**Hand-over after the visit: six-axis industrial robot arm for machine loading**

The customer builds loading cells for machining lines. Their people now lift castings with a hoist. They want a floor-standing six-axis arm and would take 400 a year.

What it must do:
- Carry 80 kg, gripper included, with its centre of mass up to 100 mm ahead of the tool flange and 100 mm off its axis.
- Reach 2,100 mm from the waist axis to the wrist centre.
- Serve machines all round it, with no dead sector.
- Bend the wrist at least 125° either way, and turn the tool at least one and a half turns in all.
- Move every axis at 140°/s or more, and the tool's own axis at 250°/s or more.
- Return to a taught point within 0.1 mm.

Where it stands:
- Coolant splash and chips: IP65.
- At most 620 kg, for their floor and truck.
- The base, with its fixed sockets, fits 650 × 550 mm. The floor plates take M16 bolts and are drilled to our drawing.

What it connects to:
- Grippers with the ISO 9409-1-80-6-M8 face.
- A separate 400 V controller cabinet. Its two cables end in size 24 B plugs.
- Two 10 mm air hoses at 7 bar and the gripper's signals, to be available near the elbow.

What they complained about in their present machines:
- If waist, shoulder or elbow runs into its end stop at full speed, the arm must be repairable in its cell.
- Cables must be changeable with the robot standing in its cell.
- After a motor change, they want to find each axis's zero again on site.

The designer's answer:

**What the load asks**

The load weighs 80 × 9.81 = 785 N. From the wrist centre to its centre of mass is √(265² + 100²) = 283 mm with a 165 mm hand. Link weights are estimates until the first castings are weighed.

| Axis | Needed at rest | Rated / peak |
|---|---|---|
| J2 | 785 × 2.233 + about 1,600 for the links = 3,350 N m | 3,724 / 9,310 |
| J3 | 785 × 1.363 + about 390 = 1,460 | 1,584 / 4,000 |
| J4, J5 | 785 × 0.283 = 222, plus the hand | 341, 343 / 858 |
| J6 | 785 × 0.1 = 78 | 196 / 677 |

J1 lifts no weight. With about 710 kg m² stretched out, its 4,900 N m peak gives 6.9 rad/s², so it reaches 180°/s in about half a second.

**Reaching 2,100 mm without a balancer**

1. The shoulder stands 150 mm ahead of the waist. The upper arm is 870 mm and the forearm 1,080 mm: 2,100 in all. With the shoulder on the waist axis, the links would be 150 longer and the load alone would cost J2 another 118 N m.
2. A balancer would relieve J2, but at a 0.2 m lever it needs about 17 kN, two more pivots and room beside the arm. J2 holds the arm at 90% of its rating, so I leave it out.
3. Base, turret and upper arm are ductile iron. From the elbow outward the castings are A356 aluminium, because 12 kg more at the wrist would use up J3's margin.
4. The forearm tube is Ø154 with a 7 mm wall. The load puts 870 N m on its root: 870,000 / 113,700 mm³ = 8 MPa. The bore leaves room for a cable coil.

**Turning the joints and keeping the middle free**

5. J1, J3 and J4 have hollow cycloidal reducers, with the motor beside the axis and a spur pair ahead of the reducer. A motor on the axis would push the cables outside, where they'd wrap round the joint. Backlash ahead of the reducer is divided by its ratio; behind it, it would reach the tool whole.
6. J2's motor lies on its axis and drives a 141:1 reducer whose case turns with the arm. Cables enter from the arm's other side.
7. The motors run to 4,500 rpm. J3 is the tightest: 160°/s × 165:1 = 4,400 rpm.
8. J4's main bearings are rollers rated for 2,000 N m of tilt. Forearm and load put about 1,160 on them.
9. J5 and J6 have their motors in the wrist housing, with 15 mm toothed belts. J6 goes on through a cross shaft and a mitre pair. A J6 motor on the tilting hand would be simpler, but its cables would flex through every wrist bend.

**Passing 180° and surviving a crash**

10. A dog 26 thick against a fixed tongue of 22, at 193 mm radius, would cost 14° of the circle. So the dog pushes a slider 29 mm along a rod, and J1 reaches 180° both ways.
11. J1 to J3 end on mild steel crush tubes, 1.5° past their range. Rubber would throw the load back; a solid stop would load the castings without limit.
    - J1: ½ × 80 × (2.383 × π)² = 2.2 kJ for the load and about 1.3 for the links. The tube takes 62 kN × 50 mm = 3.1 kJ, and slider friction about 0.7.
    - J2: about 3.7 kJ including weight, with the arm stretched out at its rear stop, against 84 kN × 46 mm = 3.9.
    - J3: a free fall from level, with the upper arm upright, asks about 1.42 kJ, against 59 kN × 24.5 mm = 1.45.
12. J2's stop puts 84 kN × 0.21 m = 17.6 kN m on the base. Eight M16 anchors at about 236 mm radius then see some 18 kN each at worst.

**Cables and hoses through the turning joints**

13. The leads cross J1 to J4 on the joints' axes and twist instead of bending. J1 twists 180° over 760 mm and J4 360° over 1,400 mm: 237 and 257° a metre, for cables made for 360.
14. There are two harnesses, which meet in a connector behind the shoulder cover. Clamps are split and seals slit, so either harness comes out on the standing robot. The air hoses run through in one length to unions on the elbow.
15. Three AA cells in the base keep the encoders' turn counts. Each joint has a reamed Ø6 hole in both links, but for J6, whose outer one is the tool flange's Ø8 pin hole. A two-pin gauge enters them only at zero, or at J4 and J6 also a full turn away. Zeroed on the wrong turn, J4 could twist its cables 720° over 1,400 mm, 514° a metre, so it needs a mark that shows the turn.

**Making 400 a year**

- Main housings: sand castings, cored. The count doesn't carry dies, and welding these closed shapes would take many seams. They need draft, 3 mm of stock at seats, and seats on one axis cut in one holding where alignment matters.
- Flat covers and plates: laser-cut, threads tapped in a jig.
- Shafts, sleeves, rings, tool flange and crush tubes: turned. Sleeve tracks are hardened and ground.
- Spur gears: 16MnCr5, hobbed and hardened. Each tooth is thinned by 0.06 of the module for hardening distortion.
- Flat gaskets: die-cut NBR, 1 mm squeezed to 0.8; the wrist hatch has a foam one.
- Bought: motors with brakes and absolute encoders, reducers, belts, mitre gears, bearings, seals, connectors.

**Building it from the floor up**

1. J1 reducer, centre gear and stop go on the base; the turret is lowered on and screwed from below.
2. The base cover closes the floor; the J1 motor goes in.
3. The upper arm comes with the J2 and J3 reducers already in it, then the J2 motor.
4. The elbow is built on a bench with J4, hung on the arm, and given its J3 motor.
5. Tube, wrist and hand are built as one unit and screwed to J4.
6. Harnesses, covers and grease follow; the zeros are set last.

**Check against the brief**

- Load of 80 kg at its offsets: open. At rest J3 stands at 92% and J2 at 90%, on estimated links. These may ask about 510 and 1,970 N m, to be worked out from the models before release. The reducer ratings are what we ask of the supplier.
- Reach: met, 2,100 mm.
- All round: met, ±180°.
- Wrist bend and tool turn: met, ±145° against 125° and two turns against one and a half.
- Speed: met, slowest axis 160°/s against 140, tool axis 280°/s against 250.
- Repeatability of 0.1 mm: to be tested. J1's gear backlash alone can show as 0.24 / 118 / 34 × 2,383 = 0.14 mm when a point is approached from opposite sides. So each taught point gets an approach point before it, from which the arm always comes in the same way.
- IP65: to be tested. The ribbed elbow cover comes first, with screws up to 152 mm apart.
- Mass: not shown, about 560 kg against 620. Motors and reducers make 242; the other parts still have to be summed.
- Base: met, about 587 × 495 mm of 650 × 550 over feet, sockets and the J1 stop block, which stands out on one side, with M16 anchors.
- Tool face, 400 V supply, 24 B sockets, air and signals at the elbow: met, with six M8 on 80 mm, two 24 B sockets, two 10 mm unions and a signal socket.
- Crash: to be tested. A sample of each lot of tubes is crushed. J1's tube alone falls 0.4 kJ short, so it must grow by about 10 mm unless a crush with its slider proves the friction. J2 has about 5% in hand at its rear stop. J3 has almost nothing in hand for a free fall from level, and a longer fall would exceed it. The longest, from upright to hanging, brings 2 × 1,460 = 2.9 kJ, twice what a cup takes, and the castings would get the rest with 80 kg on the arm. That needs the J3 motor out or its gearing broken, since with only the brake released the shorted motor lets the forearm sink slowly; the service manual therefore has the forearm hanging straight down, or slung from a hoist, before that motor comes off. For broken gearing J3 needs cups of just over twice the stroke, which would take about 15° off its range at each end. The arm must be slung for J2's motor too: from upright to the rear stop it brings 3,350 × (1 + sin 15°) = 4.2 kJ, against 3.9. A full-speed crash of J3 asks about 0.6 kJ for the load, 0.15 for the links and 0.25 for the weight, 1.0 in all, which a cup takes. The J1 slider's tongue may take a set, so it is inspected after a crash.
- Harness change and zero setting in the cell: provided for, except J4's turn mark, which is still to be added; to be tried on the first robot.

Trade-offs I accept:
- One cable loop stands outside at the shoulder and can snag.
- J4 to J6 have no crush stops and rely on their encoders.
- Bending J5 also turns J6's train, so the controller turns J6's motor through the same angle as the bend.
- The turret's keel, which takes J2's blow, is thick and hard to feed, so the first casting is sectioned there.

design.py (build123d, millimetres) builds the pieces and their assembly, and ends with product, the parts list, where each made piece names the folder of its shop programs. Part 1 of 5:

FILE: design.py
"""Six-axis floor-mounted handling robot: reach 2100 mm, payload 80 kg, every axis at zero."""

import math
from functools import cache
from typing import NamedTuple

from build123d import *


# ---------------------------------------------------------------- kinds of feature
X, Y, Z = Vector(1, 0, 0), Vector(0, 1, 0), Vector(0, 0, 1)
PITCH = {3: 0.5, 4: 0.7, 5: 0.8, 6: 1.0, 8: 1.25, 10: 1.5, 12: 1.75, 16: 2.0}
FINE_PITCH = {10: 1.0, 16: 1.5, 20: 1.5}  # plugs, unions and round sockets
CLEARANCE = {3: 3.4, 4: 4.5, 5: 5.5, 6: 6.6, 8: 9, 10: 11, 12: 13.5, 16: 18}
COUNTERBORE = {5: 9.5, 6: 11, 8: 14, 10: 17, 12: 20}
CAP_HEAD = {3: (5.5, 2.5), 4: (7, 3), 5: (8.5, 4), 6: (10, 5), 8: (13, 6), 10: (16, 8), 12: (18, 10)}  # ISO 4762: head, key
STOCK = 3  # cast on every face that is machined
DRAFT = 1.2  # on walls that stand square to the parting
LEAD_IN = 0.6  # chamfer at every seat, spigot and shaft end
PLAY = 0.04  # off every spigot that is pushed home by hand
LARGE_PLAY = 0.1  # in all, where the seat is over 100 across and is milled instead of bored
PRESS = 0.06  # interference of the cable sleeves and their bushes
SEAL_FIT = 0.1  # a shaft seal is so much larger than its bore
BEARING_FIT, FLOAT = 0.02, 0.5  # one ring of each bearing is so much tight, and the other so much loose; room behind a loose ring
LIP_LEAD = 15  # degrees: the cone that leads a seal's lip onto its track
GASKET_SHEET, GASKET = 1, 0.8  # the flat gaskets: as cut, and as their screws squeeze them
CORNER = 10  # of lids and their windows
PILOT = 4  # depth of the recesses that centre the reducers
ZERO_PIN = (6, 7)  # diameter and depth of the holes by which the joints are zeroed


def seat_for(spigot):
    return spigot + (LARGE_PLAY - PLAY) * (spigot > 100)


def sliding(ring):
    """The bore in which a bearing's outer ring floats."""
    return max(seat_for(ring), ring + BEARING_FIT)


def polar(radius, angle):
    return radius * math.cos(math.radians(angle)), radius * math.sin(math.radians(angle))


def ring(count, circle, phase=0.0):
    return [polar(circle / 2, phase + 360 * k / count) for k in range(count)]


def corners(width, height, at=(0, 0)):
    return [(at[0] + u * width / 2, at[1] + v * height / 2) for u, v in ((-1, -1), (1, -1), (1, 1), (-1, 1))]


def facing(normal, origin=(0, 0, 0)):
    return Plane(origin, x_dir=Y if abs(normal.X) > 0.99 else X, z_dir=normal)


def flipped(at):
    return Plane(at.origin, x_dir=at.x_dir, z_dir=-at.z_dir)


def spun(at, angle):
    return Plane(at.location * Rot(0, 0, angle))


def moved(at, x, y):
    return Plane(at.location * Pos(x, y))


class Holes(NamedTuple):
    """Holes that go into the plane `at`, whose z points out of the metal. kind: drilled, reamed or tapped; sink: a counterbore's diameter and depth; beyond: how far the drill goes on under a thread."""
    at: Plane
    points: list
    d: float
    depth: float
    kind: str = "drilled"
    through: bool = False
    sink: tuple = ()
    beyond: float = None
    fine: bool = False

    @property
    def pitch(self):
        return (FINE_PITCH if self.fine else PITCH).get(self.d, 0)

    @property
    def drill(self):
        return {"drilled": self.d, "reamed": round(self.d - 0.2, 1)}.get(self.kind) or round(self.d - self.pitch + 0.01, 1)

    @property
    def drilled(self):
        usual = 0 if self.through else {"drilled": 0, "reamed": 1}.get(self.kind, 3 * self.pitch)
        return self.depth + (usual if self.beyond is None else self.beyond)


class Seat(NamedTuple):
    """A stepped bore into the plane `at`. face: diameter to which its mouth is faced, up to `above`; steps: (diameter, depth); opening: the cast hole under the last step."""
    at: Plane
    face: float
    steps: tuple
    opening: float
    above: float = 2 * STOCK + 2


class Land(NamedTuple):
    """A milled flat on the plane `at`: a rectangle with round corners, cleared up to `above`."""
    at: Plane
    width: float
    height: float
    corner: float = 10.5
    above: float = 2 * STOCK + 2


class Round(NamedTuple):
    """A turned piece: outside and inside as (diameter, z where it ends), from z = 0 up. A cone has two diameters."""
    outside: tuple
    inside: tuple = ()

    @property
    def length(self):
        return self.outside[-1][1]


def lip_cone(start, end, z):
    """The step of a turned piece that leads from one diameter at z to another."""
    return (start, end), z + round(abs(end - start) / 2 / math.tan(math.radians(LIP_LEAD)), 1)


class Crush(NamedTuple):
    """A mild steel tube that stops a joint by folding up at an even force. It is held by its foot, at z = 0, and is changed after a crash."""
    diameter: float
    wall: float
    length: float
    foot: float
    hole: float

    @property
    def height(self):
        return self.foot + self.length

    @property
    def stroke(self):
        return 0.7 * self.length

    @property
    def blank(self):
        return Round(((self.diameter, self.height),))

    @property
    def bores(self):
        return Holes(facing(Z, Z * self.height), [(0, 0)], self.hole, self.height, through=True, sink=(self.diameter - 2 * self.wall, self.length))


class Bolts(NamedTuple):
    count: int
    circle: float
    size: int
    phase: float = 0
    gap: bool = False  # the place on -x is left to a dowel

    @property
    def points(self):
        return [point for point in ring(self.count, self.circle, self.phase) if not (self.gap and math.isclose(point[0], -self.circle / 2))]

    def tapped(self, at, depth, through=False, beyond=None):
        return Holes(at, self.points, self.size, depth, "tapped", through, beyond=beyond)

    def clear(self, at, depth, sink=0):
        return Holes(at, self.points, CLEARANCE[self.size], depth, through=True, sink=(COUNTERBORE[self.size], sink) if sink else ())


def zero_hole(normal, origin):
    """Each joint has such a hole in both its links. A gauge with two pins enters them only at the joint's zero, and there the encoder is set."""
    return Holes(facing(normal, origin), [(0, 0)], *ZERO_PIN, "reamed", beyond=0)


# ---------------------------------------------------------------- axes
SHOULDER_OFFSET, SHOULDER_HEIGHT, UPPER_ARM, FOREARM, HAND = 150, 680, 870, 1080, 165
SHOULDER = Vector(-SHOULDER_OFFSET, 0, SHOULDER_HEIGHT)
ELBOW = SHOULDER + Z * UPPER_ARM
WRIST = ELBOW - X * FOREARM
J1_RANGE, J2_RANGE, J3_RANGE = (-180, 180), (-140, 105), (-65, 225)  # J2, J3 about +y: forward and down are negative
J4_RANGE, J5_RANGE, J6_RANGE = (-360, 360), (-145, 145), (-360, 360)
SPEEDS = (180, 180, 160, 185, 165, 280)  # degrees a second
# The end stops of J1 to J3 take the stretched arm with 80 kg at full speed, while the brake takes the rotor. A sample of each lot of tubes is crushed to prove its force.
STOP_OVERRUN = 1.5  # degrees past its range at which a joint meets its stop
J1_CRUSH = Crush(36, 2.5, 72, 10, 25)
J2_CRUSH = Crush(36, 3, 66, 5, CLEARANCE[8])
J3_CRUSH = Crush(30, 2.5, 35, 4, CLEARANCE[6])


# ---------------------------------------------------------------- bought motors: z = 0 is the flange's face, the shaft points to +z
class Motor(NamedTuple):
    name: str
    frame: float
    flange: float
    across_corners: float
    spigot: float
    bolts: Bolts
    stack: float  # from the flange to the end of the stator, the brake and the encoder
    brake: float
    length: float
    encoder: float
    collar: tuple  # diameter, height
    shaft: tuple  # diameter, length
    key: tuple  # width, height over the shaft
    end_screw: int
    torque: tuple  # rated and peak, N m
    grams: int


SPIGOT_HEIGHT = 3
LARGE = Motor("AC servo motor 400 V 5.5 kW, 4500 rpm at most, 220 flange, with shaft seal, 24 V brake, thermal switch and absolute encoder", 220, 20, 270, 200, Bolts(4, 235, 12, 45), 135, 168, 236, 95, (45, 10), (35, 79), (10, 3), 12, (35, 105), 33000)
MEDIUM = Motor("AC servo motor 400 V 3 kW, 4500 rpm at most, 130 flange, with shaft seal, 24 V brake, thermal switch and absolute encoder", 130, 13, 165, 110, Bolts(4, 145, 8, 45), 112, 150, 190, 80, (30, 8), (22, 55), (6, 2.5), 8, (12, 33), 11500)
SMALL = Motor("AC servo motor 400 V 1 kW, 4500 rpm at most, 80 flange, with shaft seal, 24 V brake, thermal switch and absolute encoder", 80, 8, 104, 70, Bolts(4, 90, 5, 45), 85, 115, 140, 60, (21, 6), (16, 35), (5, 2), 6, (3.2, 11), 3700)
TERMINAL_BOX, TERMINAL_LID = (48, 146, 150, 212), 10  # on the large motor: depth, width, from, to; the lid's thickness
CORNER_RIB, TIE_BOLT = (72, 150), (12, 6, 24)  # on the large motor: width, end; the heads' diameter and height, and their place beside the channel
END_WASHER = {12: (44, 4), 8: (28, 3), 6: (22, 2), 4: (16, 3)}  # diameter and thickness on the gear that they clamp


# ---------------------------------------------------------------- bought reducers: z = 0 is the carrier's face, the unit lies toward +z
class Reducer(NamedTuple):
    name: str
    ratio: float  # with the case held; with the carrier held it is one less, and the case turns against the input
    torque: tuple  # rated and peak, N m
    carrier: float
    body: float
    flange: float
    flange_span: tuple
    length: float
    hub: float  # the input
    carrier_bolts: Bolts
    case_bolts: Bolts
    grip: float  # of the carrier's screws
    thread: float  # depth of their threads
    dowel: float  # radius at which the carrier's dowel stands
    bearing: float  # width of each main bearing
    grams: int
    o_ring: float  # inside diameter: within the screws where it keeps grease in, outside them at J5, where it keeps water out


R1 = Reducer("hollow cycloidal reducer size 200, 35:1, sealed", 35, (1960, 4900), 296, 326, 380, (53, 93), 130, 104, Bolts(12, 272, 12, 15), Bolts(24, 348, 12, 7.5), 72, 22, 136, 20, 60000, 250)
R2 = Reducer("cycloidal reducer size 380, 141:1, sealed", 141, (3724, 9310), 256, 284, 325, (43, 71), 122, 56, Bolts(16, 226, 12, 11.25), Bolts(16, 304, 12), 72, 22, 113, 18, 47000, 205)
R3 = Reducer("hollow cycloidal reducer size 160, wide discs, 56:1, sealed", 56, (1600, 4000), 184, 206, 244, (10, 46), 96, 72, Bolts(12, 164, 10, 15), Bolts(16, 226, 8), 72, 21, 82, 14, 28000, 147)
R4 = Reducer("hollow cycloidal reducer size 35, 41:1, sealed, roller main bearings for 2000 N m of tilt and 4000 in a stop", 41, (343, 858), 146, 168, 190, (9, 68), 58, 58, Bolts(10, 128, 8, 18), Bolts(12, 172, 8), 50, 17, 64, 12, 11000, 113)
R5 = Reducer("cycloidal reducer size 35, 81:1, sealed, with input shaft", 81, (343, 858), 96, 110, 134, (25, 35), 46, 24, Bolts(10, 76, 8, gap=True), Bolts(16, 122, 5), 38, 19, 38, 7, 3900, 89)
R6 = R5._replace(carrier_bolts=Bolts(6, 76, 10, gap=True), thread=16, dowel=30, o_ring=38)  # the same unit with a closed carrier, tapped from its face
CASE_SPIGOT, J2_INPUT_ROOM = 12, 0.5  # how far a case is guided in its seat; round the J2 input, which the motor's shaft alone carries
J1_AT = Plane((0, 0, 243), x_dir=(*polar(1, -30), 0), z_dir=-Z)  # in the turret; x points to the pinion
J2_AT = facing(Y, SHOULDER + Y * 48)  # in the turret
J3_AT = Plane((0, 106, 0), x_dir=-Z, z_dir=Y)  # in the elbow housing
J4_AT = Plane((-186, 0, 0), x_dir=(0, *polar(1, 165)), z_dir=-X)  # in the elbow housing
J5_AT = facing(Y, (0, 38, 0))  # in the wrist
J6_AT = Plane((-147, 0, 0), x_dir=Z, z_dir=X)  # in the wrist
GUARD = (1, 4)  # on the back of the J2 and J4 cases, to keep the harness off the carrier: gap, thickness
DOWEL = (8, 16)
DIAMOND = (7.95, 5, 1.5, 8.5)  # each dowel only clocks what a pilot centres, so its head is relieved toward that: across its lands, width, width of a land, length
O_CORD, O_GROOVE, O_INSET = 2, (2.8, 1.55), 2.4  # face seals: cord; groove's width and depth; from a motor's spigot


def carrier_threads(reducer, at):
    return reducer.carrier_bolts.tapped(at, reducer.thread, beyond=2 * PITCH[reducer.carrier_bolts.size])


def carrier_dowel(reducer, at):
    return Holes(at, [(-reducer.dowel, 0)], DOWEL[0], DOWEL[1] / 2, "reamed")


def motor_seat(motor, at, opening):
    return Seat(flipped(at), 0, ((seat_for(motor.spigot), SPIGOT_HEIGHT + 2),), opening)


def motor_threads(motor, at):
    return motor.bolts.tapped(flipped(at), 1.5 * motor.bolts.size + 2)


class Drive(NamedTuple):
    """A hollow axis: the pinion of a motor beside the axis turns a centre gear on the reducer's input. Depths run from the carrier's face into the housing."""
    at: Plane
    reducer: Reducer
    motor: Motor
    module: float
    teeth: tuple  # centre gear, pinion
    start: float
    width: float
    bearing: tuple  # bore, outside, width
    seal: tuple  # in the centre gear, with its lip on the cable sleeve: bore, outside, width
    bore: float  # of the cable sleeve
    flange: float  # of the input
    screws: Bolts
    sleeve_depth: float
    motor_depth: float
    motor_x: Vector

    @property
    def distance(self):
        return self.module * sum(self.teeth) / 2

    @property
    def room(self):
        return self.module * (self.teeth[0] + 2) + 5

    @property
    def room_depth(self):
        return self.start + self.width + 4

    @property
    def well(self):
        return self.module * (self.teeth[1] + 2) + 9

    @property
    def wheel_at(self):
        return flipped(self.at).offset(self.start)

    @property
    def bearing_at(self):
        return self.wheel_at.offset(self.width + 2)

    @property
    def motor_at(self):
        return Plane(moved(self.at, self.distance, 0).offset(-self.motor_depth).origin, x_dir=self.motor_x, z_dir=self.at.z_dir)

    @property
    def rotor_at(self):
        """Turned so that a gap of the pinion faces the centre gear."""
        return spun(Plane(self.motor_at.origin, x_dir=self.at.x_dir, z_dir=self.at.z_dir), 180 + 180 / self.teeth[1])

    @property
    def hollow(self):
        """The bore of the centre gear and of the input."""
        return self.seal[0] + 1

    @property
    def wheel(self):
        bore, _, width = self.bearing
        length = self.width + 2 + width
        return Round(((self.module * (self.teeth[0] + 2), self.width), (bore + 5, self.width + 2), (bore + BEARING_FIT, length)), ((self.flange, 3), (self.seal[1], 3 + self.seal[2]), (self.hollow, length)))

    @property
    def wheel_holes(self):
        return self.screws.clear(facing(Z, (0, 0, self.width)), self.width - 3, self.screws.size + 1)

    @property
    def pinion(self):
        length = self.motor_depth - self.motor.collar[1] - self.start + 2
        return Round(((self.module * (self.teeth[1] - 3), length - self.width - 4), (self.module * (self.teeth[1] + 2), length)), ((self.motor.shaft[0], length),))

    @property
    def washer(self):
        """Its spigot fills the pinion's bore to 1.5 from the shaft's end."""
        (diameter, thickness), spigot = END_WASHER[self.motor.end_screw], self.pinion.length + self.motor.collar[1] - self.motor.shaft[1] - 1.5
        return Round(((self.motor.shaft[0] - 0.1, spigot), (diameter, spigot + thickness)))

    @property
    def tube(self):
        """The cable sleeve: its pressed end, the seal's hardened track, a cone for the lip, and a thinner length that stands 2 clear of the input."""
        length, track, shoulder = self.sleeve_depth + self.reducer.length + 4, self.seal[0], self.sleeve_depth - self.start - 1
        seat = self.sleeve_depth - self.room_depth - self.bearing[2] + 0.5
        return Round(((track - 1 + PRESS, seat), (track, shoulder), lip_cone(track, track - 3, shoulder), (track - 3, length)), ((self.bore, length),))

    @property
    def pilot(self):
        return Seat(self.at.offset(PILOT), self.reducer.flange + 16, ((seat_for(self.reducer.carrier), PILOT), (self.room - 3, PILOT + 2 * STOCK)), self.room)

    @property
    def bearing_seat(self):
        _, outside, width = self.bearing
        steps = ((sliding(outside), width - 2 + FLOAT), (outside - 6, width), (self.seal[0] - 1, self.sleeve_depth - self.room_depth))
        return Seat(self.at.offset(-self.room_depth), outside + 12, steps, self.bore)


D1 = Drive(J1_AT, R1, LARGE, 2, (118, 32), 57, 24, (90, 115, 13), (75, 90, 8), 66, 134, Bolts(6, 114, 8), 116, 152, -Y)
D3 = Drive(J3_AT, R3, MEDIUM, 2, (69, 23), 33, 18, (60, 78, 10), (52, 62, 7), 46, 92, Bolts(6, 78, 5), 76, 104, Z)
D4 = Drive(J4_AT, R4, SMALL, 1.5, (70, 21), 29, 14, (45, 58, 7), (38, 47, 7), 32, 76, Bolts(6, 64, 5), 64, 74, Z)
BACKLASH = 0.06  # of the module, off the teeth of each gear: the centres may close by 0.33 (0.25 at J4), for the play of the seats and what hardening warps
DUCT_SEAL, BUSH = ({66: 2, 46: 1.4, 32: 2.2, 84: 3.2}, 12), (1.5, 10, 3)  # rubber that grips the cables: oversize for each bore, more where it is thicker round them, and thickness; in a sleeve's free end: wall, length, collar
WEB, SLIT = 2, 0.1  # the least rubber beside a cable; the cut through which it is laid in, and which the bore squeezes shut
PLUG = (10, 8)  # DIN 906 taper plug, which seals in its thread: size, length. Gear rooms are filled to three quarters, and run warm before the outlet is shut
LARGE_PLUG, PLUG_COLLAR = (20, 14), (25, 4)  # DIN 908, on the forearm tube: size, length; its collar's diameter and height


def plug_holes(at, points, depth, plug=PLUG, **more):
    return Holes(at, points, plug[0], depth, "tapped", fine=True, **more)


# ---------------------------------------------------------------- base
BASE_TOP = J1_AT.origin.Z - R1.flange_span[1]
BASE_RADIUS, BASE_RIM, IRON_WALL = 200, 15, 13
BASE_WALL, BASE_FLANGE, BASE_FLOOR = 22, 36, (150, 9, 27)  # the floor: its opening's radius, from, to
FOOT = [(150, -80), (184, -76), (242, -62), (269, -34), (269, 34), (242, 62), (184, 76), (150, 80)]  # in plan: along the radius, across
FOOT_ANGLES, FOOT_HEIGHT, FOOT_RAMP = (45, 135, 225, 315), 21, ((190, 80), (222, 42), (262, 24))  # the ramp: radius, height
ANCHOR_RADIUS, ANCHOR_SPREAD, ANCHOR_POCKET = 236, 64, 40
ANCHOR_POINTS = [tuple(Vector(ANCHOR_RADIUS, t * ANCHOR_SPREAD / 2).rotate(Axis.Z, a))[:2] for a in FOOT_ANGLES for t in (-1, 1)]
ANCHORS = Holes(facing(Z, (0, 0, FOOT_HEIGHT + STOCK)), ANCHOR_POINTS, CLEARANCE[16], FOOT_HEIGHT + STOCK, through=True, sink=(32, STOCK))  # M16 on 380 x 290 and 290 x 380
FOOT_DOWELS = Holes(ANCHORS.at, ring(4, 2 * ANCHOR_RADIUS, FOOT_ANGLES[0]), 8, ANCHORS.depth, through=True)
FOOT_RELIEF = (28, 6)  # under each foot
DATUM_PAD = (204, 50, 26)  # at the front: reach, width, height
BASE_SEAT = Seat(facing(Z, (0, 0, BASE_TOP)), R1.flange + 10, ((seat_for(R1.body), BASE_FLANGE + 1),), R1.body - 2 * STOCK)
BASE_THREADS = R1.case_bolts.tapped(BASE_SEAT.at, 25)
BASE_COVER = (338, 3)
BASE_COVER_SEAT = Seat(facing(-Z, Z * BASE_FLOOR[1]), BASE_COVER[0] + 6, (), 2 * BASE_FLOOR[0])
BASE_COVER_THREADS = Bolts(24, 322, 6, 7.5).tapped(BASE_COVER_SEAT.at, 10)
NECK_AT, NECK, NECK_WINDOW = facing(X, (205, 0, 78)), (210, 136), (130, 76)  # where the box meets the base
NECK_GASKET = (NECK[0] - 8, NECK[1] - 4)
NECK_LAND = Land(NECK_AT.offset(-GASKET), NECK[0] + 6, NECK[1] + 30)
NECK_THREADS = Holes(NECK_LAND.at, corners(172, 66, (0, 15)), 8, 16, "tapped")
EARTH_BOSS, EARTH_SPOT = 17, 2  # round each earth screw, faced to bare metal: diameter, what the facing takes
BASE_EARTH = Holes(NECK_LAND.at, [(-55, 0)], 6, 10, "tapped")
BASE_ZERO = zero_hole(-X, (-192, 0, 130))

# ---------------------------------------------------------------- J1 stop, about J1 with x through its middle
# A dog under the turret pushes a slider along a rod, so that the axis passes 180 degrees either way before the slider meets one of two crush tubes.
STOP_ANGLE = 67.5
STOP_AT = spun(Plane.XY.offset(J1_AT.origin.Z - R1.flange_span[0]), STOP_ANGLE)
STOP_BLOCK, STOP_BORE, STOP_HEIGHT, STOP_LEDGE = [(105, 160), (226, 160), (246, 140)], 330, 52, 18  # half its outline, which is cut back to a bore round the reducer; the ledge lies under the screws
ROD_RADIUS, ROD_HEIGHT, ROD_PLAY, ROD_EDGE = 211, 34, 0.1, 0.4
SLIDER, TONGUE = (47, 26, 46), (18, 16, 22)  # width, depth under the rod, length; width, height, thickness
DOG, DOG_RADIUS, DOG_CROWN, DOG_BOSS = (26, 207), 193, 45, (44, 292)  # thickness, reach; where its crowned flanks bear; the boss from hub to skirt: width, top
SLIDER_TRAVEL = round((DOG[0] + TONGUE[2]) / 2 + DOG_RADIUS * math.radians(STOP_OVERRUN))
STOP_WINDOW, STOP_CORNER = (SLIDER[0] + 3, SLIDER[2] + 2 * (SLIDER_TRAVEL + J1_CRUSH.height)), 7
STOP_TOP, STOP_LEDGE_AT = Plane.XY.offset(STOP_HEIGHT), Plane.XY.offset(STOP_LEDGE)
STOP_HOLES = Holes(STOP_LEDGE_AT, ring(R1.case_bolts.count, R1.case_bolts.circle, -45)[:7], CLEARANCE[R1.case_bolts.size], STOP_LEDGE, through=True)
STOP_PIN, PIN_PRESS = (12, 40), 0.02  # two dowels take the blow from the block into the reducer's flange; their holes in the block are reamed so much under size
STOP_PIN_HOLES = Holes(STOP_LEDGE_AT, [polar(R1.case_bolts.circle / 2, side * 37.5) for side in (1, -1)], STOP_PIN[0] - PIN_PRESS, STOP_LEDGE, "reamed", True)
PIN_PLAY = 0.3  # round each pin in the reducer's flange, so that both go in; they bear before the screws' shanks do
ROD_AT = Plane((ROD_RADIUS, 0, ROD_HEIGHT), x_dir=X, z_dir=-Y)
STOP_ROD = Round(((J1_CRUSH.hole - ROD_PLAY, 2 * STOP_BLOCK[0][1]),))
ROD_HOLES = [Holes(at.offset(STOP_ROD.length / 2), [(0, 0)], J1_CRUSH.hole, (STOP_ROD.length - STOP_WINDOW[1]) / 2, "reamed", True) for at in (ROD_AT, flipped(ROD_AT))]
SLIDER_HOLE = Holes(Plane.XY.offset(SLIDER[2] / 2), [(0, 0)], J1_CRUSH.hole, SLIDER[2], "reamed", True)
SET_SCREW = (5, 5)  # in each tube's foot: the two keep the rod in the block
SET_THREAD = Holes(facing(Y, (0, J1_CRUSH.diameter / 2, J1_CRUSH.foot / 2)), [(0, 0)], SET_SCREW[0], (J1_CRUSH.diameter - J1_CRUSH.hole) / 2, "tapped", True)

# ---------------------------------------------------------------- connector box: rows of x, half width, bottom, top
BOX_WALL, BOX_PARTING = 6, 290
BOX_ROWS = [(202, 104, 11, 145), (214, 112, 10, 156), (237, 142, 9, 190), (244, 175, 8.8, 191), (262, 196, 8.4, 192), (BOX_PARTING, 204, 7.8, 193), (326, 203, 8.6, 192)]
PANEL_AT, PANEL, PANEL_WINDOW = facing(X, (335, 0, 102)), (396, 146, 6), (356, 106)  # width, height, thickness
PLATE_AT = PANEL_AT.offset(GASKET)
PANEL_THREADS = Holes(PANEL_AT, [*corners(378, 128), *ring(2, 378), *corners(126, 128)], 5, 10, "tapped")
SOCKET, SOCKET_BODY, SOCKET_POINTS = (140, 44, 29), (111, 34, 22), [(-76, 14), (76, 14)]  # power and signals, size 24 B: cut-out 112 x 35, screws on 130 x 32
SOCKET_SCREWS = corners(130, 32)
AIR_INLETS = [(-22, -34), (22, -34)]
EARTH_THREAD = Holes(facing(X, (229, -82, 93)), [(0, 0)], 6, 10 + EARTH_SPOT, "tapped", sink=(EARTH_BOSS + 3, EARTH_SPOT))
EARTH_LUG, EARTH_WASHER = (6.4, 12, 1.3), (6.4, 11, 0.7)  # bore, outside, thickness
LID_AT, LID, LID_WINDOW = facing(Z, (278, 0, 196)), (78, 290, 31, 5), (48, 236)  # width, length, height, wall
LID_THREADS = Holes(LID_AT, [*corners(60, 266), *ring(2, 60)], 5, 10, "tapped")
LID_HOLES = Holes(facing(Z, (0, 0, LID[2])), LID_THREADS.points, CLEARANCE[5], LID[2], through=True, sink=(COUNTERBORE[5], 4))
BOARD, BOARD_CORNER, BOARD_HOLES, BOARD_PLUG = (42, 190, 1.6), 3, [*corners(32, 180), (-16, 22), (16, 22)], (0, 80)
BOARD_CELLS, CELL_PEGS = [(-9.5, -80, 90), (9.5, -28, -90), (0, 33, -90)], [(2.75, 6), (49.25, -6)]  # AA holders: x, y, angle; their pegs
BOARD_THREADS = Holes(facing(-Z, (0, 0, 18)), BOARD_HOLES, 3, 7, "tapped")
BOX_HOLES = Holes(flipped(NECK_AT), [(u, -v) for u, v in NECK_THREADS.points], CLEARANCE[8], 10, through=True)
BOX_LANDS = (Land(flipped(NECK_AT), NECK[0] + 14, NECK[1] + 14, above=STOCK + 1), Land(PANEL_AT, PANEL[0] + 14, PANEL[1] + 14), Land(LID_AT, LID[0] + 12, LID[1] + 12))

# ---------------------------------------------------------------- turret: parted at y = 0
DISC_RADIUS, DISC_BOTTOM, DISC_TOP, DISC_EDGE, DISC_DRAFT = 228, 260, 346, 12, 1.1
DISC_STEP, HUB_RADIUS, APRON = 294, 158, (125, 85, 14)  # the deeper part of the skirt: from, angle, depth
BOSS_RADIUS, BOSS_FRONT, BOSS_RECESS = 150, -80, 141
LEG = [(-216, 335), (-229, 444), (-290, 632), (-60, 700), (-14, 625), (-40, 560), (-40, 335)]  # outlines are x, z
LEG_ROOM = [(-203, 346), (-216, 447), (-236, 512), (-54, 512), (-54, 346)]
LEG_BACK, SHELF_BACK, SHELF_CLEAR = 37, 112, 169
SHELF_ROOF = 50  # inside the leg, where it carries the keel
SHELF = [(-214, 335), (-227, 444), (-243, 500), (-226, 528), (-42, 560), (-42, 335)]
RIB = (-60, -44, -179, 445, -112, 560)  # x from, to; its foot's y and height; its head's y and height
LOW_RIB = (-128, -92, -176, 352)  # x from, to; reach in y; top
PEDESTAL, PEDESTAL_FRONT, PEDESTAL_BACK = [(-52, 335), (215, 335), (215, 386), (-52, 386)], -172, 72
PEDESTAL_ROOF, MOTOR_PAD = 366, (222, 27, 54)  # the pad: size, thickness, corner
JIG_PAD = Land(facing(-Y, (-156, -98, 408)), 86, 86)
JIG_SEAT = Seat(JIG_PAD.at, 0, ((50, 34),), 50 - 2 * STOCK)
JIG_THREADS = Holes(JIG_PAD.at, corners(62, 62), 8, 31, "tapped", True)
CLAMP_LUG, CLAMP_LUG_SPAN = [(-120, 800), (-62, 856), (6, 801), (6, 756), (-36, 710)], (-32, 32)
CROWN_PAD, EYE_BOSS = (118, 76, 62, 159), (54, 161, 0)  # angle, length, width, radius; diameter, radius, y
CROWN_RIB = (50, 102, 135, 192, 38, 50)  # angle from, to; radius from, to; y from, to
J2_STRIKER, J2_STRIKER_FRONT = (10.5, 162, 238, 243), 81  # on the arm: half the angle between its flanks; radius from, to, and at its crown. Its front covers the crush cups
STRIKER_THREAD = Holes(facing(-Y, Y * J2_STRIKER_FRONT), [(12, 220)], 12, 20, "tapped")  # for a block that shortens the range
J2_CUP_RADIUS, J2_CUP_Y = 210, 100
STOP_LUG, STOP_LUG_SPAN = (232, 176, 268, 56, 84), (44, 116)  # at the front: its face's angle from +x about J2, radius from, to, thickness at tip and root; y from, to
STOP_POCKET = (155, 248, 77)  # in that lug, for the cup and the striker that crushes it: radius from, to; its floor's y
KEEL, KEEL_SPAN = (172, 240), (80, 119)  # the bar whose ends are the seats of the two cups: radius from, to; y from, to
J2_MOTOR_AT = Plane(SHOULDER - Y * 26, x_dir=-X, z_dir=Y)
J2_MOTOR_SEAT = motor_seat(LARGE, J2_MOTOR_AT, LARGE.spigot - 2 * STOCK)._replace(face=2 * BOSS_RECESS - 6)
J2_FLOOR, J2_DATUM = 20, 100  # between motor and reducer: thickness; the bore from which both their seats are cut
J2_PILOT = Seat(J2_AT.offset(PILOT), 2 * BOSS_RADIUS + 2, ((seat_for(R2.carrier), PILOT), (J2_DATUM, PILOT + J2_FLOOR + 1)), J2_DATUM - 2 * STOCK)
J1_PILOT = D1.pilot._replace(face=2 * HUB_RADIUS + 6)
J1_MOTOR_LAND = Land(flipped(D1.motor_at), MOTOR_PAD[0] + 2, MOTOR_PAD[0] + 2, MOTOR_PAD[2] + 1)
J1_MOTOR_SEAT = motor_seat(LARGE, D1.motor_at, D1.well)
BRACKET_LAND = Land(facing(Z, (-2, 170, 348)), 96, 44)
BRACKET_THREADS = Holes(BRACKET_LAND.at, [(-26, 0), (26, 0)], 8, 21, "tapped", True)
TURRET_DRAINS = Holes(facing(Z, (0, 0, DISC_TOP + 8)), [(-110, -158), (-110, 158), (110, 158), (175, 95), (-150, -140), (-150, 140), (-30, -196)], 8, 27, through=True)  # they also hold the casting on the mill
LUG_HOLES = Holes(facing(Y, Y * CLAMP_LUG_SPAN[1]), [(-18, -792)], 8, CLAMP_LUG_SPAN[1] - CLAMP_LUG_SPAN[0], through=True)  # holds the casting on the mill
EYE_THREAD = Holes(facing(Z, SHOULDER + Y * EYE_BOSS[2] + Z * EYE_BOSS[1]), [(0, 0)], 16, 30, "tapped")  # for a DIN 580 eye
J2_ZERO_WAY = Vector(polar(1, 11.25)[0], 0, polar(1, 11.25)[1])  # between two of the reducer's screws
TURRET_ZEROS = [zero_hole(-X, (-DISC_RADIUS, 0, 276)), zero_hole(J2_ZERO_WAY, SHOULDER + Y * 40 + J2_ZERO_WAY * BOSS_RADIUS)]  # for J1 and J2
BRACKET = (80, 44, 104, 3, 4)  # width, foot, height, thickness, bend radius
HARNESS_HEIGHT, GROMMET = 66, (66, 56, 48, 3)  # outside, groove, bore, thickness of each lip


def about_y(centre, angle):
    """The plane through a y axis at this angle from +x: x runs outward, z toward larger angles."""
    out = Vector(polar(1, angle)[0], 0, polar(1, angle)[1])
    return Plane(centre, x_dir=out, z_dir=Vector(-out.Z, 0, out.X))


def cup_seat(centre, radius, cup, end, way):
    """The seat of a crush cup, with z along the cup. A radial flank that turns toward larger (way 1) or smaller angles stands at `end` when its joint's range ends, and square to the cup at half its stroke."""
    half = cup.stroke / 2
    at = moved(about_y(centre, end + way * (STOP_OVERRUN + math.degrees(math.atan(half / (radius - cup.diameter / 2))))), radius, 0)
    return (flipped(at) if way > 0 else at).offset(half - cup.height)


J2_CUP_AT = [cup_seat(SHOULDER + Y * J2_CUP_Y, J2_CUP_RADIUS, J2_CRUSH, 90 - limit + way * J2_STRIKER[0], way) for limit, way in zip(J2_RANGE, (1, -1))]
J2_CUP_THREADS = [Holes(at, [(0, 0)], 8, 14, "tapped") for at in J2_CUP_AT]
TURRET_PLUGS = [*(plug_holes(about_y(SHOULDER + Y * 6, angle).offset(BOSS_RADIUS), [(0, 0)], 12, beyond=43) for angle in (48, -96)),
                plug_holes(facing(Z, (-8, -95, PEDESTAL[2][1] - 1)), [(0, 0)], 19, through=True), plug_holes(facing(Y, (0, HUB_RADIUS, 252)), [(0, 0)], 12, beyond=28)]  # for J2 and J1, one at the top of each room and one at its bottom

# ---------------------------------------------------------------- upper arm, about J2: rows of z, half width, front, back
ARM_ROWS = [(20, 158, 123, 234), (110, 139, 123, 242), (200, 114, 124, 258), (285, 101, 136, 272), (375, 100, 149, 281), (460, 103, 163, 285), (570, 106, 168, 286), (710, 111, 166, 282), (850, 118, 163, 270)]
ARM_PARTING, ARM_CHAMFER, ARM_WALL = 202, 27, 13
LOW_HUB, TOP_HUB = (164, 238, 126), (125, 278, 104)  # radius, back face, radius of the opening
BOTTOM_LUG, BOTTOM_LUG_SPAN = [(-118, -96), (-54, -226), (6, -226), (66, -136)], (150, 215)
COVER_EAR = (90, 134, 36)  # the ear: angle, radius, width
J3_STOP = (143, 12, 125, 156, 139)  # the lug on the elbow housing: angle, half the angle between its flanks; radius from, to; back
J3_CUP_RADIUS, J3_CUP_Y = 141, 123
J3_STRIKER = (J3_STOP[0] - sum(J3_RANGE) / 2 + 180, 126, 178, 64, 107)  # carries both cups on a web: angle, radius from, to, width of its root, front
J3_CUP_AT = [Plane(at.origin, x_dir=at.x_dir, z_dir=at.z_dir - Y * math.tan(math.radians(DRAFT)))
             for at in (cup_seat((0, J3_CUP_Y, UPPER_ARM), J3_CUP_RADIUS, J3_CRUSH, J3_STOP[0] - limit + way * J3_STOP[1], way) for limit, way in zip(J3_RANGE, (1, -1)))]
J3_CUP_THREADS = [Holes(at, [(0, 0)], 6, 8, "tapped", beyond=2) for at in J3_CUP_AT]
ARM_J2_SEAT = Seat(facing(-Y, (0, J2_AT.origin.Y + R2.flange_span[1], 0)), 2 * LOW_HUB[0] + 4, ((seat_for(R2.body), 52),), R2.body - 2 * STOCK)
ARM_J3_SEAT = Seat(facing(-Y, (0, J3_AT.origin.Y + R3.flange_span[1], UPPER_ARM)), 2 * TOP_HUB[0] + 2, ((seat_for(R3.body), 35),), R3.body - 2 * STOCK)
ARM_J2_THREADS, ARM_J3_THREADS = R2.case_bolts.tapped(ARM_J2_SEAT.at, 21), R3.case_bolts.tapped(ARM_J3_SEAT.at, 17)
LOW_COVER, LOW_COVER_BOLTS = (286, 4), Bolts(20, 270, 5, 9)
LOW_COVER_SEAT = Seat(facing(Y, (0, LOW_HUB[1], 0)), LOW_COVER[0] + 8, (), 2 * LOW_HUB[2], 14)
TOP_COVER, TOP_COVER_BOLTS = (246, 14, 5), Bolts(8, 228, 5, 22.5)  # diameter, height, wall
TOP_COVER_SEAT = Seat(facing(Y, (0, TOP_HUB[1], UPPER_ARM)), 2 * TOP_HUB[0] + 4, (), 2 * TOP_HUB[2])
LOW_COVER_THREADS, TOP_COVER_THREADS = LOW_COVER_BOLTS.tapped(LOW_COVER_SEAT.at, 9), TOP_COVER_BOLTS.tapped(TOP_COVER_SEAT.at, 10)
TOP_COVER_HOLES = TOP_COVER_BOLTS.clear(facing(Z, (0, 0, TOP_COVER[1])), TOP_COVER[1], 6)
HOLDING_LUG, HOLDING_LUG_SPAN = (0, 112, 154, 76), (186, 220)  # holds the casting on the mill, and is then cut down to a flat: angle, radius from, to, width; y from, to
HOLDING_LUG_LAND = Land(facing(X, (TOP_HUB[0] + 0.5, sum(HOLDING_LUG_SPAN) / 2, UPPER_ARM)), 48, 90, above=32)
ARM_LUG_HOLES = [Holes(facing(Y, Y * BOTTOM_LUG_SPAN[1]), [(-42, 204), (-6, 204)], 8, BOTTOM_LUG_SPAN[1] - BOTTOM_LUG_SPAN[0], through=True),
                 Holes(facing(Y, (0, HOLDING_LUG_SPAN[1], UPPER_ARM)), [(141, -20), (141, 20)], 8, HOLDING_LUG_SPAN[1] - HOLDING_LUG_SPAN[0], through=True)]  # for the mill's plate
ARM_EYE_THREAD = Holes(facing(Z, (0, ARM_PARTING, UPPER_ARM + TOP_HUB[0] + 10)), [(0, 0)], 12, 21, "tapped", beyond=3)  # for a DIN 580 eye
ARM_EARTH = Holes(LOW_COVER_SEAT.at.offset(-12), [(-114, 0)], 6, 10 + EARTH_SPOT, "tapped", sink=(EARTH_BOSS + 3, EARTH_SPOT))  # under the shoulder cover
ARM_ZEROS = [zero_hole(J2_ZERO_WAY, Y * 160 + J2_ZERO_WAY * LOW_HUB[0]), zero_hole(Z, (0, 238, UPPER_ARM + TOP_HUB[0] - 1))]  # for J2 and J3
CLAMP_LENGTH, CLAMP_THREAD = 24, (6, 13)  # of the two blocks that grip the loom: along it; size and depth of their screws' threads
BASE_CLAMP, ARM_CLAMP = (70, 63, 36), (56, 40, 23)  # width, from the foot to the loom's middle, and on to the top
BASE_CLAMP_AT = Plane((178, BASE_CLAMP[1], NECK_AT.origin.Z), x_dir=Z, z_dir=-Y)  # in the base's window, where it is unscrewed and drawn out through the connector box
BASE_CLAMP_HOLES = Holes(Plane((0, -CLAMP_LENGTH / 2, 0), x_dir=X, z_dir=-Y), [(side * 14, 8) for side in (1, -1)], CLEARANCE[CLAMP_THREAD[0]], CLAMP_LENGTH, through=True)
BASE_CLAMP_THREADS = Holes(Plane(BASE_CLAMP_AT.location * BASE_CLAMP_HOLES.at.offset(-CLAMP_LENGTH).location), BASE_CLAMP_HOLES.points, *CLAMP_THREAD, "tapped")
CLAMP_BOSS = (48, 34, 20)  # behind it: width, height from the loom's side, thickness
CONNECTOR_LENGTH, ARM_FEET = 44, (70, 108)  # the arm connector; how far above J2 it and the arm clamp stand on the shoulder cover, with which they come out
ARM_FOOT_THREADS = Holes(facing(-Z), ring(2, ARM_CLAMP[0] - 20), *CLAMP_THREAD, "tapped")

# ---------------------------------------------------------------- elbow housing and ribbed cover, about J3 and J4: parted at z = 0
SEAM_ANGLE, ALLOY_WALL = 30, 8
SEAM = Plane((-10, -67, 0), x_dir=(*polar(1, SEAM_ANGLE), 0), z_dir=(*polar(1, SEAM_ANGLE - 90), 0))
# hoops about the seam: front (across, along), rear (across, along), top, bottom, fullness (2 is an ellipse)
COLLAR_HOOPS = [(-116, -62, 116, -62, 96, -152, 2.8), (-137, -53, 137, -53, 112, -175, 2.8), (-148, -36, 148, -36, 122, -187, 2.8), (-150, -16, 150, -16, 124, -190, 2.8), (-150, STOCK, 150, STOCK, 124, -190, 2.8)]
COVER_HOOPS = [(-150, -STOCK, 150, -STOCK, 124, -190, 2.8), (-146, 51, 110, 86, 118, -184, 2.75), (-141, 97, 68, 153, 110, -175, 2.6), (-134, 124, 29, 190, 99, -160, 2.45), (-122, 138, -14, 200, 82, -136, 2.3)]
COVER_WALL, RIM_WIDTH, COVER_GRIP = 5, 16, 12
COVER_SCREW_ANGLES = (20, 62, 104, 145, 180.3, 194, 240, 290, 335)
COVER_RIBS = (5, 21, 13, 4)  # count, pitch, width, height
COVER_CROWN = [(-134, 120, 30, 188, 100, -161, 2.45), (-123, 132, -9, 197, 85, -139, 2.3)]  # the last two hoops inside, which keep the wall even round the ribbed end
COVER_SEAT = 11  # a boss under each screw's head, which stands out of the sloping rear
BARREL_RADIUS, NOSE_RADIUS = 117, 102
NOSE_WALL, ROOM_CHAMFER = 15, 6  # the snout carries the forearm; the rooms in snout and barrel end behind the carriers' screws, so that each carrier sits on a solid ring
NOSE_BLEND = (31, 24, 80, 0.6)  # from snout to collar: length, height, angle up and down from the parting; how far its edges lie under the skin
J3_FACE, J4_FACE = R3.flange + 4, 2 * NOSE_RADIUS + 4  # faced round the pilots
LOBE = (160, 42, 66)  # round the J3 motor: width, corner, back
TOP_PADS, TOP_PAD = (84, 2), (132, 22, 128)  # y of each; length, width, height
LIFT_LUG = (70, 46, 26, 66, 148)  # x, y, thickness, width, top
ELBOW_HOLDS = [Holes(J3_AT, [R3.carrier_bolts.points[k] for k in (2, 4, 6)], carrier_threads(R3, J3_AT).drill, 66, through=True),
               Holes(facing(Y, Y * (LIFT_LUG[1] + LIFT_LUG[3] / 2)), [(LIFT_LUG[0], 11 - LIFT_LUG[4])], 8, LIFT_LUG[3], through=True),
               Holes(J4_AT, [R4.carrier_bolts.points[k] for k in (1, 7, 8)], carrier_threads(R4, J4_AT).drill, 56, through=True)]  # three of each carrier's holes go on through, to hold the casting on the mill
STOP_ROOT, STOP_GUSSET = 66, (40, 74, 104)  # under the J3 lug: y at which its ramp begins; half the angle over which its gussets spread, y from, to
J3_MOTOR_LAND, J4_MOTOR_LAND = Land(flipped(D3.motor_at), 132, 132, 20, 60), Land(flipped(D4.motor_at), 83, 83, 11)
J3_MOTOR_SEAT, J4_MOTOR_SEAT = motor_seat(MEDIUM, D3.motor_at, D3.well), motor_seat(SMALL, D4.motor_at, D4.well)
PAD_THREADS = Holes(facing(Z, (0, 0, TOP_PAD[2])), [(x, y) for x in (-52, 52) for y in TOP_PADS], 6, 11, "tapped")
NOSE_BOSS = (-160, 44, 118)  # x, diameter, reach
PLUG_BOSS = 26  # round a grease way where it crosses the motor room
ELBOW_PLUGS = [plug_holes(facing(-Y, (NOSE_BOSS[0], -NOSE_BOSS[2], 0)), [(0, 0)], 12, beyond=34), plug_holes(facing(-Z, (NOSE_BOSS[0] + 3, 0, 3 - NOSE_RADIUS)), [(0, 0)], 12, beyond=34),
               plug_holes(facing(X, (BARREL_RADIUS, 70, 0)), [(0, 0)], 12, beyond=35), plug_holes(facing(-Z, (0, 73, -139)), [(0, 0)], 12, beyond=9)]  # grease in and out for J4, then for J3, all from outside
ELBOW_ZEROS = [zero_hole(Z, (0, TOP_PADS[0], TOP_PAD[2])), zero_hole(-Z, (-183, 0, -NOSE_RADIUS))]  # for J3 and J4
PORT_AT = [Plane((-152, v, 40), x_dir=Z, z_dir=(-math.cos(math.radians(2)), 0, math.sin(math.radians(2)))) for v in (36, -38)]  # air, signals
PORT_PLATE, AIR_PORTS, PORT_THREAD = (66, 42, 1.5), [(-16, 0), (16, 0)], 16
PORT_THREADS = [Holes(at, points, PORT_THREAD, 22, "tapped", True, fine=True) for at, points in zip(PORT_AT, (AIR_PORTS, [(0, 0)]))]


def hoop_point(hoop, angle, inset=0.0):
    """A point of a hoop: a full oval between its front and rear, widest at height 0."""
    u0, s0, u1, s1, top, bottom, fullness = hoop
    c, s = polar(1, angle)
    half = math.hypot(u1 - u0, s1 - s0) / 2
    rise = abs(s) ** (2 / fullness)
    run = math.copysign(abs(c) ** (2 / fullness), c) * (half - inset - 2.5 * rise) / half
    return Vector((u0 + u1 + run * (u1 - u0)) / 2, rise * (top - inset if s > 0 else bottom + inset), (s0 + s1 + run * (s1 - s0)) / 2)


COVER_POINTS = [tuple(round(v) for v in hoop_point(COLLAR_HOOPS[-1], a, RIM_WIDTH / 2))[:2] for a in COVER_SCREW_ANGLES]
SEAM_THREADS = Holes(SEAM, COVER_POINTS, 5, 10, "tapped")
COVER_HOLES = Holes(facing(-Z), [(u, -v) for u, v in COVER_POINTS], CLEARANCE[5], COVER_GRIP, through=True)

# ---------------------------------------------------------------- forearm tube, along its own z
TUBE_AT = Plane(J4_AT.offset(R4.flange_span[1]).origin, x_dir=-Y, z_dir=-X)  # in the elbow housing
WRIST_LENGTH = 530
TUBE_LENGTH = FOREARM + TUBE_AT.origin.X - WRIST_LENGTH
TUBE_DIAMETER, TUBE_WALL, TUBE_FLANGE, TUBE_END = 154, 7, (194, 13), (84, 20, 139)  # the front wall: bore, thickness, diameter to which it is faced inside
TUBE_SPIGOTS = (R4.body - 12, 104)
TUBE_PAD = (54, 46, 29, 80)  # along the tube, length, width, reach; the flange's screws pass beside it
TUBE_HOLES = R4.case_bolts._replace(phase=15).clear(facing(Z, (0, 0, TUBE_FLANGE[1])), TUBE_FLANGE[1])
WRIST_POINTS = [polar(61, 45 + 90 * k + spread) for k in range(4) for spread in (-18, 18)]  # the screws go in from inside the tube, where a straight driver reaches them
TUBE_END_HOLES = Holes(facing(Z, (0, 0, TUBE_LENGTH)), WRIST_POINTS, CLEARANCE[8], TUBE_END[1], through=True)
TUBE_DOWEL = Holes(TUBE_END_HOLES.at, [(0, 66)], DOWEL[0], DOWEL[1] / 2, "reamed")
TUBE_ZERO = zero_hole(-Y, (0, -TUBE_FLANGE[0] / 2, TUBE_FLANGE[1] / 2))  # underneath, in line with the elbow's
SCREW_WASHER = (15, 1.6)  # captive under the M8 heads that bear on aluminium
TUBE_PLUG = plug_holes(facing(X, (TUBE_PAD[3], 0, TUBE_PAD[0])), [(0, 0)], 12, LARGE_PLUG, through=True)

# ---------------------------------------------------------------- wrist housing, about the wrist centre: parted at z = 0
WRIST_RADIUS, WRIST_HALF, COVER_SPAN, WRIST_RIM = 80, 90, 385, 69
NECK_HALF, NECK_CORNER, NECK_TAPER, NECK_RIM, NECK_FLANGE, NECK_LENGTH = 78, 30, 48, 12, 16, 66
SCOOP_RADIUS, CHEEKS, BELT_FLOOR = 71, (44, -58), 80  # cheeks and floor are places in y
CHEEK_RING = (68, 3)  # stands on the far cheek, round the reducer: radius, height
MOTOR_FACE, MOTOR_WINDOW, TAIL_WINDOW = 62, (219, 412, 44), (76, 132)  # x from, to, half height; width, height
PULLEY_PITCH, PULLEY_TEETH, GROOVE = 5, (36, 66), (1.6, 2.1)  # HTD 5M: groove's radius and depth
BELT_FROM, BELT_WIDTH, BELT_THICKNESS = 87, 15, 1.7
J5_MOTOR_AT, J6_MOTOR_AT = Plane((361.7, MOTOR_FACE, 0), x_dir=Z, z_dir=Y), Plane((265, -MOTOR_FACE, 0), x_dir=Z, z_dir=-Y)  # belts 980 and 710 long
MOTOR_PLATE, PLATE_SLOTS, SLOT_TRAVEL = (120, 92, 6), corners(104, 68), 6  # length, width, thickness; the slots tension the belts
PLATE_LANDS = [Land(at, MOTOR_PLATE[0] + 6, MOTOR_PLATE[1] + SLOT_TRAVEL + 2, 12.5, WRIST_HALF - MOTOR_FACE) for at in (J5_MOTOR_AT, J6_MOTOR_AT)]
PLATE_THREADS = [Holes(at, PLATE_SLOTS, 5, 10, "tapped", True) for at in (J5_MOTOR_AT, J6_MOTOR_AT)]
SIDE_AT = [facing(Y * side, Y * side * WRIST_HALF) for side in (1, -1)]
SIDE_SCREW_RADIUS, SIDE_COVER = 75, (5, 23, 70, 4)  # flange, height, radius of the raised part, wall
SIDE_POINTS = [(COVER_SPAN * k / 4, side * SIDE_SCREW_RADIUS) for k in range(5) for side in (-1, 1)] + [polar(SIDE_SCREW_RADIUS, a) for a in (135, 180, 225)] + [(COVER_SPAN + x, z) for x, z in (polar(SIDE_SCREW_RADIUS, a) for a in (-45, 0, 45))]
SIDE_THREADS = [Holes(at, SIDE_POINTS, 4, 8, "tapped") for at in SIDE_AT]
SIDE_BOSS = (9, 13)  # under each screw: width, height
SIDE_HOLES = Holes(facing(-Z), SIDE_POINTS, CLEARANCE[4], SIDE_BOSS[1], through=True)
GASKET_RADIUS, GASKET_HOLE = WRIST_RADIUS + 0.5, 4.1
J5_SEAT = Seat(facing(Y, Y * BELT_FLOOR), 0, ((R5.flange + 1, BELT_FLOOR - J5_AT.origin.Y - R5.flange_span[0]), (seat_for(R5.body), BELT_FLOOR - CHEEKS[0] + 1)), R5.body - 2 * STOCK)
J5_THREADS = R5.case_bolts.tapped(J5_AT.offset(R5.flange_span[0]), 11.5, beyond=2)
FORK_BEARING, FORK_SEAL, FORK_SEAL_GAP = (70, 90, 10), (68, 90, 8), 3  # 6814, which floats in its bore
FORK_SEAT = Seat(facing(-Y, -Y * BELT_FLOOR), 0, ((sliding(FORK_BEARING[1]), BELT_FLOOR + CHEEKS[1] + 1),), FORK_BEARING[1] - 2 * STOCK)  # plain through: it is bored in line with the J5 seat
WRIST_SEAT = Seat(facing(X, X * WRIST_LENGTH), 2 * WRIST_RADIUS + 6, ((TUBE_SPIGOTS[1], PILOT + 1),), TUBE_END[0])
WRIST_THREADS = Holes(WRIST_SEAT.at, WRIST_POINTS, 8, NECK_FLANGE, "tapped", True)
WRIST_DOWEL = TUBE_DOWEL._replace(at=WRIST_SEAT.at)
SCREW_POCKET = (20, 22, 6.5)  # length, width, depth under the screw's axis
WRIST_ZERO = zero_hole(Z, (0, 57, WRIST_RADIUS))
HATCH, HATCH_WINDOW = (120, 86, 3), (84, 56)  # length, width, thickness
HATCH_LAND = Land(facing(Z, (338, 0, WRIST_RADIUS - 2)), HATCH[0] + 2, HATCH[1] + 2, 11)
HATCH_GASKET, FOAM_SHEET, FOAM = (98, 70), 3, 2  # closed-cell foam in a rebate round the window, so that the hatch closes on metal: as cut, and as squeezed
HATCH_REBATE = Land(HATCH_LAND.at.offset(-FOAM), HATCH_GASKET[0] + 1, HATCH_GASKET[1] + 1, CORNER + 0.5, FOAM + 1)
HATCH_THREADS = Holes(HATCH_LAND.at, corners(102, 68), 4, 8.5, "tapped")
HATCH_BOSS = 13  # under each thread; it runs out to the side wall, which feeds it as the casting freezes
WRIST_PLUGS = plug_holes(facing(Z, (227, 0, WRIST_RADIUS)), [(0, -72), (0, 72)], WRIST_RADIUS - WRIST_RIM + 1, through=True, sink=(22, 1.5))  # for the leak test
WRIST_DRAINS = plug_holes(facing(-Z, (HATCH_LAND.at.origin.X, 0, -WRIST_RADIUS)), ring(2, 50), ALLOY_WALL, through=True)  # under the hatch; they also hold the casting on the mill
WRIST_HOLDS = [Holes(at.offset(BELT_FLOOR - WRIST_HALF), corners(236, 36, (314, 0)), 8, 28, through=True) for at in SIDE_AT]  # under the side covers, for the mill's plate

# ---------------------------------------------------------------- tilt housing and the J6 train, about the wrist centre
TILT_HUB, TILT_NECK, TILT_COLLAR = 54, (-52, 38, 49), (68, 85)  # the neck: y from, to, half height; the collar: radius, start
TILT_J5_SEAT = Seat(J5_AT.offset(STOCK), 2 * TILT_HUB + 6, ((R5.carrier, STOCK),), 0)
TILT_NOSE_SEAT = Seat(facing(-Y, -Y * 55), 80, ((44, 22),), 44 - 2 * STOCK)
J6_BEARING, SHAFT_BEARING = (17, 40, 12), (17, 35, 10)  # 6203, on the J6 input and at the cross shaft's pulley; 6003, at its gear
TILT_J6_SEAT = Seat(flipped(J6_AT.offset(R5.flange_span[1])), 2 * TILT_COLLAR[0] + 6, ((seat_for(R5.body), 15),), 64)
TILT_BEARING_SEAT = Seat(facing(-X, X * -46), 52, ((sliding(J6_BEARING[1]), 22),), J6_BEARING[1] - 2 * STOCK)
TILT_ROOM, TILT_DISH = (86, -38, 10), (66, 22)  # round the mitre gears: diameter, y from, to; diameter, y
TILT_J6_THREADS = R5.case_bolts.tapped(TILT_J6_SEAT.at, 14.5)
TRUNNION_BOLTS = Bolts(6, 57, 5, 30)
TILT_NOSE_THREADS = TRUNNION_BOLTS.tapped(TILT_NOSE_SEAT.at, 11.5)
TILT_PLUGS = [plug_holes(facing(Z * side, (-22, -6, side * (TILT_HUB + 2))), [(0, 0)], 12, beyond=12) for side in (1, -1)]  # grease in and out
TILT_PAD = (44, 40)  # round each plug
TILT_ZEROS = [zero_hole(Z, (0, 26, TILT_HUB)), zero_hole(-Z, (-68, 0, -TILT_NECK[2]))]  # for J5, and for J6 with the tool's pin hole
MITRE = (1.5, 24, 8, 32, 12, 22)  # module, teeth, face, mounting distance, bore, hub
MITRE_KEY, MITRE_SEAT, MITRE_BACKLASH = (4, 1.5), 17, 0.12
TRUNNION_AT = facing(-Y, -Y * 36)
SHAFT_FIT = 0.01  # k5, under both inner rings
SHAFT_SEAL = (22, 32, 7)  # between the cross shaft's bearings
WAVE_WASHER = (33, 39, 0.5, 2, 3.5)  # pushes the outer bearing outward with 90 N, and so seats the inner one, as the gear's thrust does: bore, outside, thickness, fitted and free height
SHAFT_BEARING_Z = (2, 35)  # where each begins in the trunnion
TRUNNION = Round(((44 - PLAY, 19), lip_cone(FORK_SEAL[0] - 3, FORK_SEAL[0], 19), (FORK_SEAL[0], 34), (FORK_BEARING[0] + BEARING_FIT, 44), (75, 47)),
                 ((sliding(SHAFT_BEARING[1]), SHAFT_BEARING_Z[0] + SHAFT_BEARING[2]), (29, 19), (SHAFT_SEAL[1], SHAFT_BEARING_Z[1] - WAVE_WASHER[3]), (sliding(J6_BEARING[1]), 47)))
TRUNNION_HOLES = TRUNNION_BOLTS.clear(facing(Z, (0, 0, TRUNNION.length)), TRUNNION.length - 19, 8)
SHAFT_AT = facing(-Y, -Y * (MITRE[3] - MITRE_SEAT + 1))
SHAFT_COLLAR = [z + SHAFT_AT.origin.Y - TRUNNION_AT.origin.Y for z in (TRUNNION.inside[0][1], SHAFT_BEARING_Z[1])]  # between the bearings; the seal's track
CROSS_SHAFT = Round(((MITRE[4] - 0.02, 16.5), (SHAFT_BEARING[0] + SHAFT_FIT, SHAFT_COLLAR[0]), lip_cone(SHAFT_SEAL[0] - 2.5, SHAFT_SEAL[0], SHAFT_COLLAR[0]), (SHAFT_SEAL[0], SHAFT_COLLAR[1]),
                     (J6_BEARING[0] + SHAFT_FIT, 66.5), (SMALL.shaft[0] - 0.02, 85.5)))
SHAFT_SPACER, PULLEY_SPACER = (SHAFT_BEARING[0] + 0.1, 21, 6), (16, 22, 2)  # between the bearings and the mitre gear and the pulley
SHAFT_KEYS = [(MITRE_KEY, 12, 8, MITRE[4]), (SMALL.key, 14, 77, SMALL.shaft[0])]  # key, length, middle, shaft
SHAFT_THREADS = [Holes(facing(-Z), [(0, 0)], 4, 10, "tapped"), Holes(facing(Z, (0, 0, CROSS_SHAFT.length)), [(0, 0)], 6, 19, "tapped")]
PULLEY_FLANGES, FLANGE_SHEET = (62, 110), 2  # each pulley has one turned on, and one of spring steel that spans the bore under its screw
PULLEY_START = MOTOR_FACE + SMALL.collar[1]
PULLEY_END = BELT_FROM + BELT_WIDTH + 0.5


def pulley_diameter(teeth):
    return round(teeth * PULLEY_PITCH / math.pi - 1.14, 2)


def pulley_rim(teeth, flange, length):
    """Flange, teeth, and the hub that holds the second flange off them."""
    return (flange, length - BELT_WIDTH - 1), (pulley_diameter(teeth), length - 1), (round(pulley_diameter(teeth)) - 6, length)


SMALL_PULLEY = Round(((22.5, 1), (28, 17), *pulley_rim(PULLEY_TEETH[0], PULLEY_FLANGES[0], PULLEY_END - PULLEY_START)), ((SMALL.shaft[0], PULLEY_END - PULLEY_START),))
SHAFT_PULLEY, LARGE_PULLEY = (Round(pulley_rim(teeth, flange, 17.5), ((SMALL.shaft[0], 17.5),)) for teeth, flange in zip(PULLEY_TEETH, PULLEY_FLANGES))  # without a hub, on the cross shaft and on the J5 input
PULLEY_HOLES = {blank: Holes(facing(Z, Z * blank.length), ring(3, circle, 60), CLEARANCE[6], blank.length, through=True) for blank, circle in ((SHAFT_PULLEY, 35), (LARGE_PULLEY, 60))}  # they hold these pulleys on the mill
RING_AT = flipped(J6_AT.offset(R5.flange_span[0]))
FLANGE_SEAL = (100, 110, 6)  # bore, outside, width
RETAINING_RING = Round(((2 * TILT_COLLAR[0], 32),), ((R5.body, 30.5), (102, 32)))
RING_HOLES = R5.case_bolts.clear(facing(Z, (0, 0, RETAINING_RING.length)), RETAINING_RING.length, 5)
FLANGE_SKIRT = 3  # centres the tool flange on the carrier, and carries the seal's track on past the lip
FLANGE_AT = flipped(J6_AT).offset(-FLANGE_SKIRT)
TOOL_FLANGE = Round(((100, HAND + J6_AT.origin.X + FLANGE_SKIRT),))  # ISO 9409-1-80-6-M8: rim 100 h8, recess 50 H7
TOOL_FACE, FLANGE_BACK = facing(Z, (0, 0, TOOL_FLANGE.length)), facing(-Z, Z * FLANGE_SKIRT)
TOOL_RECESS, FLANGE_PILOT = Seat(TOOL_FACE, 0, ((50, 6), (20, 9)), 0), Seat(facing(-Z), 0, ((R6.carrier, FLANGE_SKIRT),), 0)
TOOL_THREADS = Bolts(6, 80, 8, 30).tapped(TOOL_FACE, 12, beyond=2)
TOOL_DOWEL = Holes(TOOL_FACE, [(-40, 0)], 8, 9, "reamed")
FLANGE_HOLES = R6.carrier_bolts.clear(TOOL_FACE, TOOL_FLANGE.length - FLANGE_SKIRT, 11)
INPUT_TAIL = 30
KEY_PLAY, PULLEY_EDGE, J2_INPUT_GRIP, BULKHEAD_THREAD = 0.02, 0.3, 28, 14
BRACKET_UPRIGHT, BRACKET_CORNER = 34, 20
BRACKET_EYE = facing(Y, (0, BRACKET_UPRIGHT, HARNESS_HEIGHT))
MOTOR_PLATE_THREADS = SMALL.bolts.tapped(facing(-Z), MOTOR_PLATE[2], True)
SOCKET_THREADS = Holes(facing(Z, Z * PANEL[2]), [(x + u, y + v) for x, y in SOCKET_POINTS for u, v in SOCKET_SCREWS], 4, PANEL[2], "tapped", True)


# ================================================================ features
def revolved(points, at=Plane.XY, radius=0, angle=360):
    """A solid about the z of `at`, from (r, z) points; corners off the axis are rounded."""
    with BuildPart() as part:
        with BuildSketch(Plane.XZ) as section:
            Polygon(*points, align=None)
            if radius:
                fillet([v for v in section.vertices() if v.X > 1e-6], radius)
        revolve(axis=Axis.Z, revolution_arc=angle)
    return at.location * part.part
